**Hand-over note: connector for blood pressure cuffs**

The customer builds and services hand-pumped blood pressure sets for clinics. Staff swap cuffs between patients, so the gauge's air tube needs a straight connector: a male Luer slip cone at one end and a hose barb at the other. They want about 100,000 a year, for new sets and as spares.

**It must fit**
- Cuffs already in use, with plain female Luer slip sockets: 6% taper, mouth 4.270 to 4.315 mm. The cone follows ISO 594-1 and ISO 80369-7.
- Rubber tube, 5 mm bore, 10 mm outside, about 70 Shore A. Clinics replace worn tubes by hand, without tools, clips or glue. Fitting one should take no more than 50 N.

**Use**
- Air only, 0 to 300 mmHg (0.4 bar). A set pumped to 250 mmHg may lose 10 mmHg a minute at most.
- No point in the air path narrower than 2 mm, or the cuff vents slowly.
- Ten cuff changes a day for five years, with finger and thumb.
- Pushed in with about 30 N and a slight twist, the joint must then hold a straight 20 N tug. So must the tube.
- A 20 N sideways tug on the tube must not bend or break the connector.
- -20 to 70 °C. Wiped with 70% ethanol or mild detergent; it must not tarnish. Not sterilised.

**Limits**
- 28 mm long, 12 mm across and 5 g, because it hangs on the cuff's short tube.

**Cost**
A middle-priced item. Price matters, but a leaking joint costs the customer more than the connector does.

**Maker**
A small-fittings firm with injection moulding, presses, die casting, milling and bar lathes. Outside suppliers do plating, anodising, heat treatment, rubber moulding and packing.

# The design

**What the tugs and the air ask for**

Air is a small load. At 0.4 bar (0.04 N/mm²) on the socket's 4.3 mm mouth it pushes the joint apart with 0.04 × 14.5 = 0.6 N. The 20 N tugs size the part.

The sideways tug is the hard one. A standard socket swallows only 5 to 6 mm of the cone, and the rest sticks out as a lever with the tube on its end. The bore has to run through that same slender cone.

**One piece or several**

A separate grip ring pressed onto a thin stem would save metal, but it adds a fit that can slip under the twist. A separate barb adds a joint that can leak. One solid piece has neither fault, and every surface can be reached from outside or along the axis. The order along the axis is barb, shank, grip collar, cone. With 3.6, 10.1, 2.7 and 7.6 mm, the length is 24 mm.

**Why the cone is metal**

With the cone 5.2 mm into the socket, the tube's end of the connector is 18.8 mm from the socket's mouth. A 20 N tug there gives 376 N mm. The cone at the mouth is 4.26 mm across with a 2.7 mm bore, a section modulus of 6.4 mm³, so the stress is about 59 MPa.

- Moulded ABS yields near 40 MPa and polycarbonate near 60, so neither has a margin. Glass-filled nylon would carry the load, but it swells with moisture and the cone's size band is only 0.065 mm wide.
- Die-cast zinc is strong enough. A die that opens sideways leaves a parting line along the cone and across the barb, which are the two seals. A die that opens along the axis cannot release the barb.
- Stainless steel needs no plating, but it cuts far more slowly, and the bore is deep for its size.
- Free-cutting brass C360 yields at roughly 300 MPa when drawn, five times the stress, and turns quickly.

I choose brass with about 5 µm of bright nickel, for tarnish and for a harder skin on the cone. From 20 to 70 °C the cone grows by about 0.004 mm, a small part of its band.

**A taper that wedges before the collar touches**

The standard allows 3.925 to 3.990 mm at the tip. I turn it to 3.95 mm; nickel adds 0.01 and brings it to 3.96, the middle of the band. The taper is 0.06 mm per millimetre on the diameter.

Meeting a socket mouth of 4.270 to 4.315 mm, the cone wedges 5.2 to 5.9 mm in. The collar is then still 1.7 to 2.4 mm clear, so the wedge is the stop. The cone is 7.6 mm long: the standard's least, 7.5 mm, plus a 0.1 mm root radius. A 0.3 mm tip radius leads it in.

No ring or thread is needed. The wall slopes at 0.03 and I assume a friction of 0.2, so the taper locks itself. A 27 N push gives 27 / 0.23 = 117 N on the wall, which lets go at 117 × 0.17 = 20 N. That leaves no margin. Twisted to 60 N mm at a mean radius of 2.06 mm, the wall bears 60 / (0.2 × 2.06) = 146 N and lets go at 25 N. The slight twist is part of the joint.

**The bore between two limits**

The standard caps the bore at 2.9 mm and the brief wants at least 2 mm. A 2 mm drill would go 12 diameters deep. At 2.7 mm the hole is 24 / 2.7 = 8.9 diameters, within reach of a peck cycle, and the wall just behind the tip's rounding is still 0.63 mm. It also leaves room for a small countersink, 2.9 mm across, that clears the burr from the tip without passing the cap.

**One barb and a long shank**

I keep the stretch of a tube that stays on for years between 10 and 30%. A 6.4 mm crest stretches the 5 mm bore by 28%. The nose is rounded at 0.4 mm, and the 13° ramp does not reach 5 mm across until 0.4 mm in, so the tube starts freely.

Behind the crest a square step drops 0.65 mm a side to a 5.1 mm shank. The rubber closes on the shank, and the step bites when the tube is pulled. The tube's end stops against the collar.

A second barb would cut the 10.1 mm shank to 6.5 mm, add another undercut to turn, and make a worn tube harder to strip. One barb is enough if the pull test bears it out.

**A collar for finger and thumb**

Twisting to 60 N mm on a 10 mm collar takes 6 N from each finger. A 12 mm collar, the brief's limit, would need 5 N, but it takes bar with 44% more section. Ten millimetres also matches the tube, so most of the tube's end has a face to stop on.

A collar 7 mm wide would be nicer to hold, but the connector would then be 28.3 mm long and about 6.5 g, over both limits. I keep it at 2.7 mm and give it a diamond knurl: 30 grooves each way at 45°, 0.2 mm deep. The rims have 0.15 mm chamfers.

**Turned complete, cone outwards**

At 100,000 a year this is a bar lathe job in one chucking, with the cone facing out and the barb towards the collet. About three quarters of the bar becomes swarf: the part is some 470 mm³ out of 1,885 mm³. Brass swarf sells back well.

1. Turn the collar and knurl it while the bar is still solid.
2. Drill and countersink the bore.
3. Finish the cone in the same grip, so that it runs true to the bore and the thin wall stays even.
4. Groove out the shank and turn the barb. The crest keeps a 0.2 mm land instead of a knife edge.
5. Round the nose and part off there. That end neither seals nor seats, and no jaw ever grips the cone.
6. Tumble lightly, wash and barrel plate. Tumbling clears the parting burr from the barb's mouth.

Nickel reaches only a little way into the bore, and the middle stays bare brass. For air that is acceptable.

**Bought parts and fitting**

Bar, plating and packing are bought. There is nothing to assemble: the connector is dried, ring gauged and bagged. The user pushes the tube over the barb up to the collar, then pushes the cone into the cuff with a slight twist.

**Check against the brief**

- Luer sizes: met. 3.96 mm at the tip and 4.41 mm at 7.5 mm from it, plated; the band there is 4.375 to 4.440. The countersink sits right at the 2.9 mm cap, so its tolerance may only run downwards. The standards' leak and pull tests are to be made.
- Length, diameter, mass: met. 24 mm, 10 mm, and 470 mm³ × 8.5 g/cm³ = 4.0 g.
- Air path: met, 2.7 mm at the narrowest.
- Sideways tug: met, 59 MPa against roughly 300.
- Cone holds 20 N: 25 N worked with the twist; to be tested, as it hangs on the friction.
- Tube holds 20 N: estimated at 29 N; to be tested.
- Tube fitted with 50 N: estimated at 30 N; to be tested.
- Worn tube stripped by hand: estimated at 29 N when new, more once it has aged on; to be tested.
- Air at 0.4 bar: met; the hoop stress in the cone's wall behind the tip's rounding is 0.04 × 1.35 / 0.63 = 0.09 MPa.
- Leakage, and five years of cuff changes: to be tested.
- Temperature, ethanol, mild detergent and tarnish: brass and nickel suit them; the plating's cover is to be tested. That the joints hold from -20 to 70 °C isn't shown: a plastic socket grows more than brass when warm, which eases the taper's grip. That loss has to be worked out, and both joints pulled and leak tested hot and cold.
- Volume: suits a bar lathe; the cycle time is to be tested.
- Cost: not costed.

One risk I can't accept, and on it the design misses: a Luer cone also fits a vein line, and a squeeze of the pump would then send air into the patient's blood, which can kill. Before release the cone must give way to the limb-cuff connector of ISO 80369-5, with an adapter for it bonded into each old cuff's socket. Still to be worked out are the new end's sizes, its strength under the sideways tug and its air path, and an adapter whose bond stays tight and can't be pulled out by hand. The customer asked for a Luer cone, so he has to agree to the change and to fitting the adapters. The model still has the Luer cone and lacks the adapter.

Weak spots I accept:

- The tube holds only a little more than the bedded cone, and a much softer tube may hold only about 10 N. The joint must be parted by twisting the collar, never by pulling the tube.
- The crest stretches 4.76 mm (3/16 inch) tube by 34%, over my limit.
- Leaded brass in the bore rules out liquids, and bleach can attack it through pores in the nickel.
- A lengthwise scratch on the cone will leak.

design.py (build123d, millimetres) builds the pieces and their assembly, and ends with product, the parts list, where each made piece names the folder of its shop programs. Its other words: bodies: what moves as one, the first standing still; order: each copy with the way it comes from, and how far; yearly: how many are made in a year; spec: the ratings, loads, sizes and flows of such a product.

FILE: design.py
import math

from build123d import *


# Male Luer slip cone to ISO 594-1 and ISO 80369-7; the nickel adds 0.01 to its diameter
LUER_TIP_D = 3.95
LUER_TAPER = 0.06  # on the diameter
LUER_L = 7.6
LUER_TIP_R = 0.3
LUER_ROOT_R = 0.1

# Grip collar with a diamond knurl
COLLAR_D = 10
COLLAR_L = 2.7
COLLAR_CHAMFER = 0.15
KNURL_TEETH = 30
KNURL_HELIX = 45
KNURL_DEPTH = 0.2
KNURL_GROOVE_W = 0.5  # measured round the rim

# Barb and shank for hose of 5 mm bore: the nose enters freely, and the crest is 1.28 times the bore
NOSE_D = 4.8
NOSE_R = 0.4
CREST_D = 6.4
CREST_L = 0.2
BARB_L = 3.6
SHANK_D = 5.1
SHANK_L = 10.1
SHANK_ROOT_R = 0.2

# Air passage; ISO 80369-7 allows 2.9 at most
BORE_D = 2.7  # one size right through
MOUTH_D = 2.9  # 90 degree countersink in the cone's tip

# Places along the axis, from the barb's nose
RAMP_Z = BARB_L - CREST_L
COLLAR_Z = BARB_L + SHANK_L
LUER_Z = COLLAR_Z + COLLAR_L
LENGTH = LUER_Z + LUER_L
LUER_ROOT_D = LUER_TIP_D + LUER_TAPER * LUER_L


def knurl_groove(hand):
    """One V groove across the collar; hand is 1 for right and -1 for left."""
    run_out = 0.1
    span = COLLAR_L + 2 * run_out
    twist = hand * math.degrees(span * math.tan(math.radians(KNURL_HELIX)) / (COLLAR_D / 2))
    half_w = KNURL_GROOVE_W / 2 * (KNURL_DEPTH + run_out) / KNURL_DEPTH
    r, z = COLLAR_D / 2, COLLAR_Z - run_out
    with BuildSketch(Plane.XY.offset(z).rotated((0, 0, -twist / 2))) as vee:
        Polygon((r - KNURL_DEPTH, 0), (r + run_out, -half_w), (r + run_out, half_w), align=None)
    return Solid.extrude_linear_with_rotation(vee.sketch.face(), (0, 0, z), (0, 0, span), twist)


def make_connector():
    grooves = [knurl_groove(hand) for hand in (1, -1)]
    with BuildPart() as connector:
        with BuildSketch(Plane.XZ) as half:
            Polygon((0, 0), (NOSE_D / 2, 0), (CREST_D / 2, RAMP_Z), (CREST_D / 2, BARB_L),
                    (SHANK_D / 2, BARB_L), (SHANK_D / 2, COLLAR_Z), (COLLAR_D / 2, COLLAR_Z), (COLLAR_D / 2, LUER_Z),
                    (LUER_ROOT_D / 2, LUER_Z), (LUER_TIP_D / 2, LENGTH), (0, LENGTH), align=None)

            def corner(d, z):
                return half.vertices().sort_by_distance((d / 2, z))[0]

            fillet(corner(NOSE_D, 0), NOSE_R)
            fillet([corner(SHANK_D, BARB_L), corner(SHANK_D, COLLAR_Z)], SHANK_ROOT_R)
            chamfer([corner(COLLAR_D, COLLAR_Z), corner(COLLAR_D, LUER_Z)], COLLAR_CHAMFER)
            fillet(corner(LUER_ROOT_D, LUER_Z), LUER_ROOT_R)
            fillet(corner(LUER_TIP_D, LENGTH), LUER_TIP_R)
        revolve(axis=Axis.Z)
        with Locations((0, 0, LENGTH)):
            CounterSinkHole(BORE_D / 2, MOUTH_D / 2, counter_sink_angle=90)
        for groove in grooves:
            with PolarLocations(0, KNURL_TEETH):
                add(groove, mode=Mode.SUBTRACT)
    return connector.part


TILT = math.degrees(math.atan2((COLLAR_D - CREST_D) / 2, COLLAR_Z + COLLAR_CHAMFER - RAMP_Z))
PLACE = Rot(0, 90 - TILT, 0) * Pos(-CREST_D / 2, 0, -RAMP_Z)

if __name__ == "__main__":
    assembly = Compound(children=[
        PLACE * make_connector(),  # Connector-1
    ])


def on_axis(z):
    return list((PLACE * Pos(0, 0, z)).position)


GRIP = on_axis(COLLAR_Z + COLLAR_L / 2)
HOSE = "rubber hose, 5 mm bore"  # 10 outside, 70 Shore A (6 MPa), dry friction 1

# The taper in a standard socket, in N and N mm: the push wedges it, and the twist draws it a little further in
ENGAGED = 5.5
FRICTION = 0.2
SEAT_FORCE = 27
BED_TORQUE = 60
RUB_R = (LUER_TIP_D + LUER_TAPER * ENGAGED / 2) / 2
START_TORQUE = round(SEAT_FORCE / (FRICTION + LUER_TAPER / 2) * FRICTION * RUB_R)
PULL_OFF = round(BED_TORQUE / (FRICTION * RUB_R) * (FRICTION - LUER_TAPER / 2))

product = {
    "name": "Male Luer slip to hose barb connector",
    "yearly": 100000,
    "pieces": {"Connector": {"folder": "connector", "material": "brass C360", "finish": "nickel"}},
    "bodies": {"connector": ["Connector-1"]},
    "order": [{"put": ["Connector-1"]}],
    "spec": {
        "size": [LENGTH, COLLAR_D, COLLAR_D],
        "grams": 4,
        "mates": [["Connector-1", "luer male"]],
        "wetted": ["Connector-1"],  # by a blood pressure cuff's air only; the middle of the bore is bare brass, not for liquids
        "meets": ["air", "ethanol"],  # ethanol wipes the outside
        "range_c": [-20, 70],
        "bar": 0.4,
        "flows": [{"of": "air", "bar": 0.4, "in": on_axis(0.5), "out": on_axis(LENGTH - 0.5), "bore": BORE_D}],
        "loads": [{"in": "Connector-1", "bar": 0.4}],
        "acts": [
            {"act": "lift", "mate": "bench", "grip": "Connector-1", "at": GRIP, "by": ["weight"],
             "curve": [[0, 0.04], [50, 0.04]], "source": "worked"},
            {"act": "hose on barb", "mate": HOSE, "from": 0, "to": COLLAR_Z, "grip": "Connector-1", "at": GRIP,
             "by": ["stretch and friction of the hose", "its end meeting the collar"],
             "curve": [[0, 0], [BARB_L / 2, 14], [BARB_L, 22], [BARB_L + 1, 19], [COLLAR_Z - 0.3, 20], [COLLAR_Z, 30]], "source": "worked"},
            {"act": "luer slip on", "mate": "luer female", "from": 0, "to": ENGAGED, "grip": "Connector-1", "at": GRIP,
             "by": ["wedging of the taper in the socket"],
             "curve": [[0, 0], [ENGAGED - 0.3, 0.2], [ENGAGED, SEAT_FORCE]], "source": "usual Luer seating force"},
            {"act": "twist to bed the taper", "mate": "the seated socket", "from": 0, "to": 90, "grip": "Connector-1", "at": GRIP,
             "by": ["friction of the taper, rising as it draws in under the push"],
             "curve": [[0, 0], [10, START_TORQUE], [90, BED_TORQUE]], "source": "usual hand twist, degrees and N mm"},
            {"act": "luer slip off", "mate": "luer female", "from": ENGAGED, "to": 0, "grip": "Connector-1", "at": GRIP,
             "by": ["friction of the taper, bedded by the twist"],
             "curve": [[ENGAGED, PULL_OFF], [ENGAGED - 0.3, 0.2], [0, 0]], "source": "worked"},
            {"act": "hose off barb", "mate": HOSE, "from": COLLAR_Z, "to": 0, "grip": "Connector-1", "at": GRIP,
             "by": ["bite of the barb", "friction of the hose, which narrows as it is pulled"],
             "curve": [[COLLAR_Z, 29], [COLLAR_Z - 1, 25], [2 * BARB_L, 23], [BARB_L, 3], [0, 0]], "source": "worked"},
        ],
    },
}
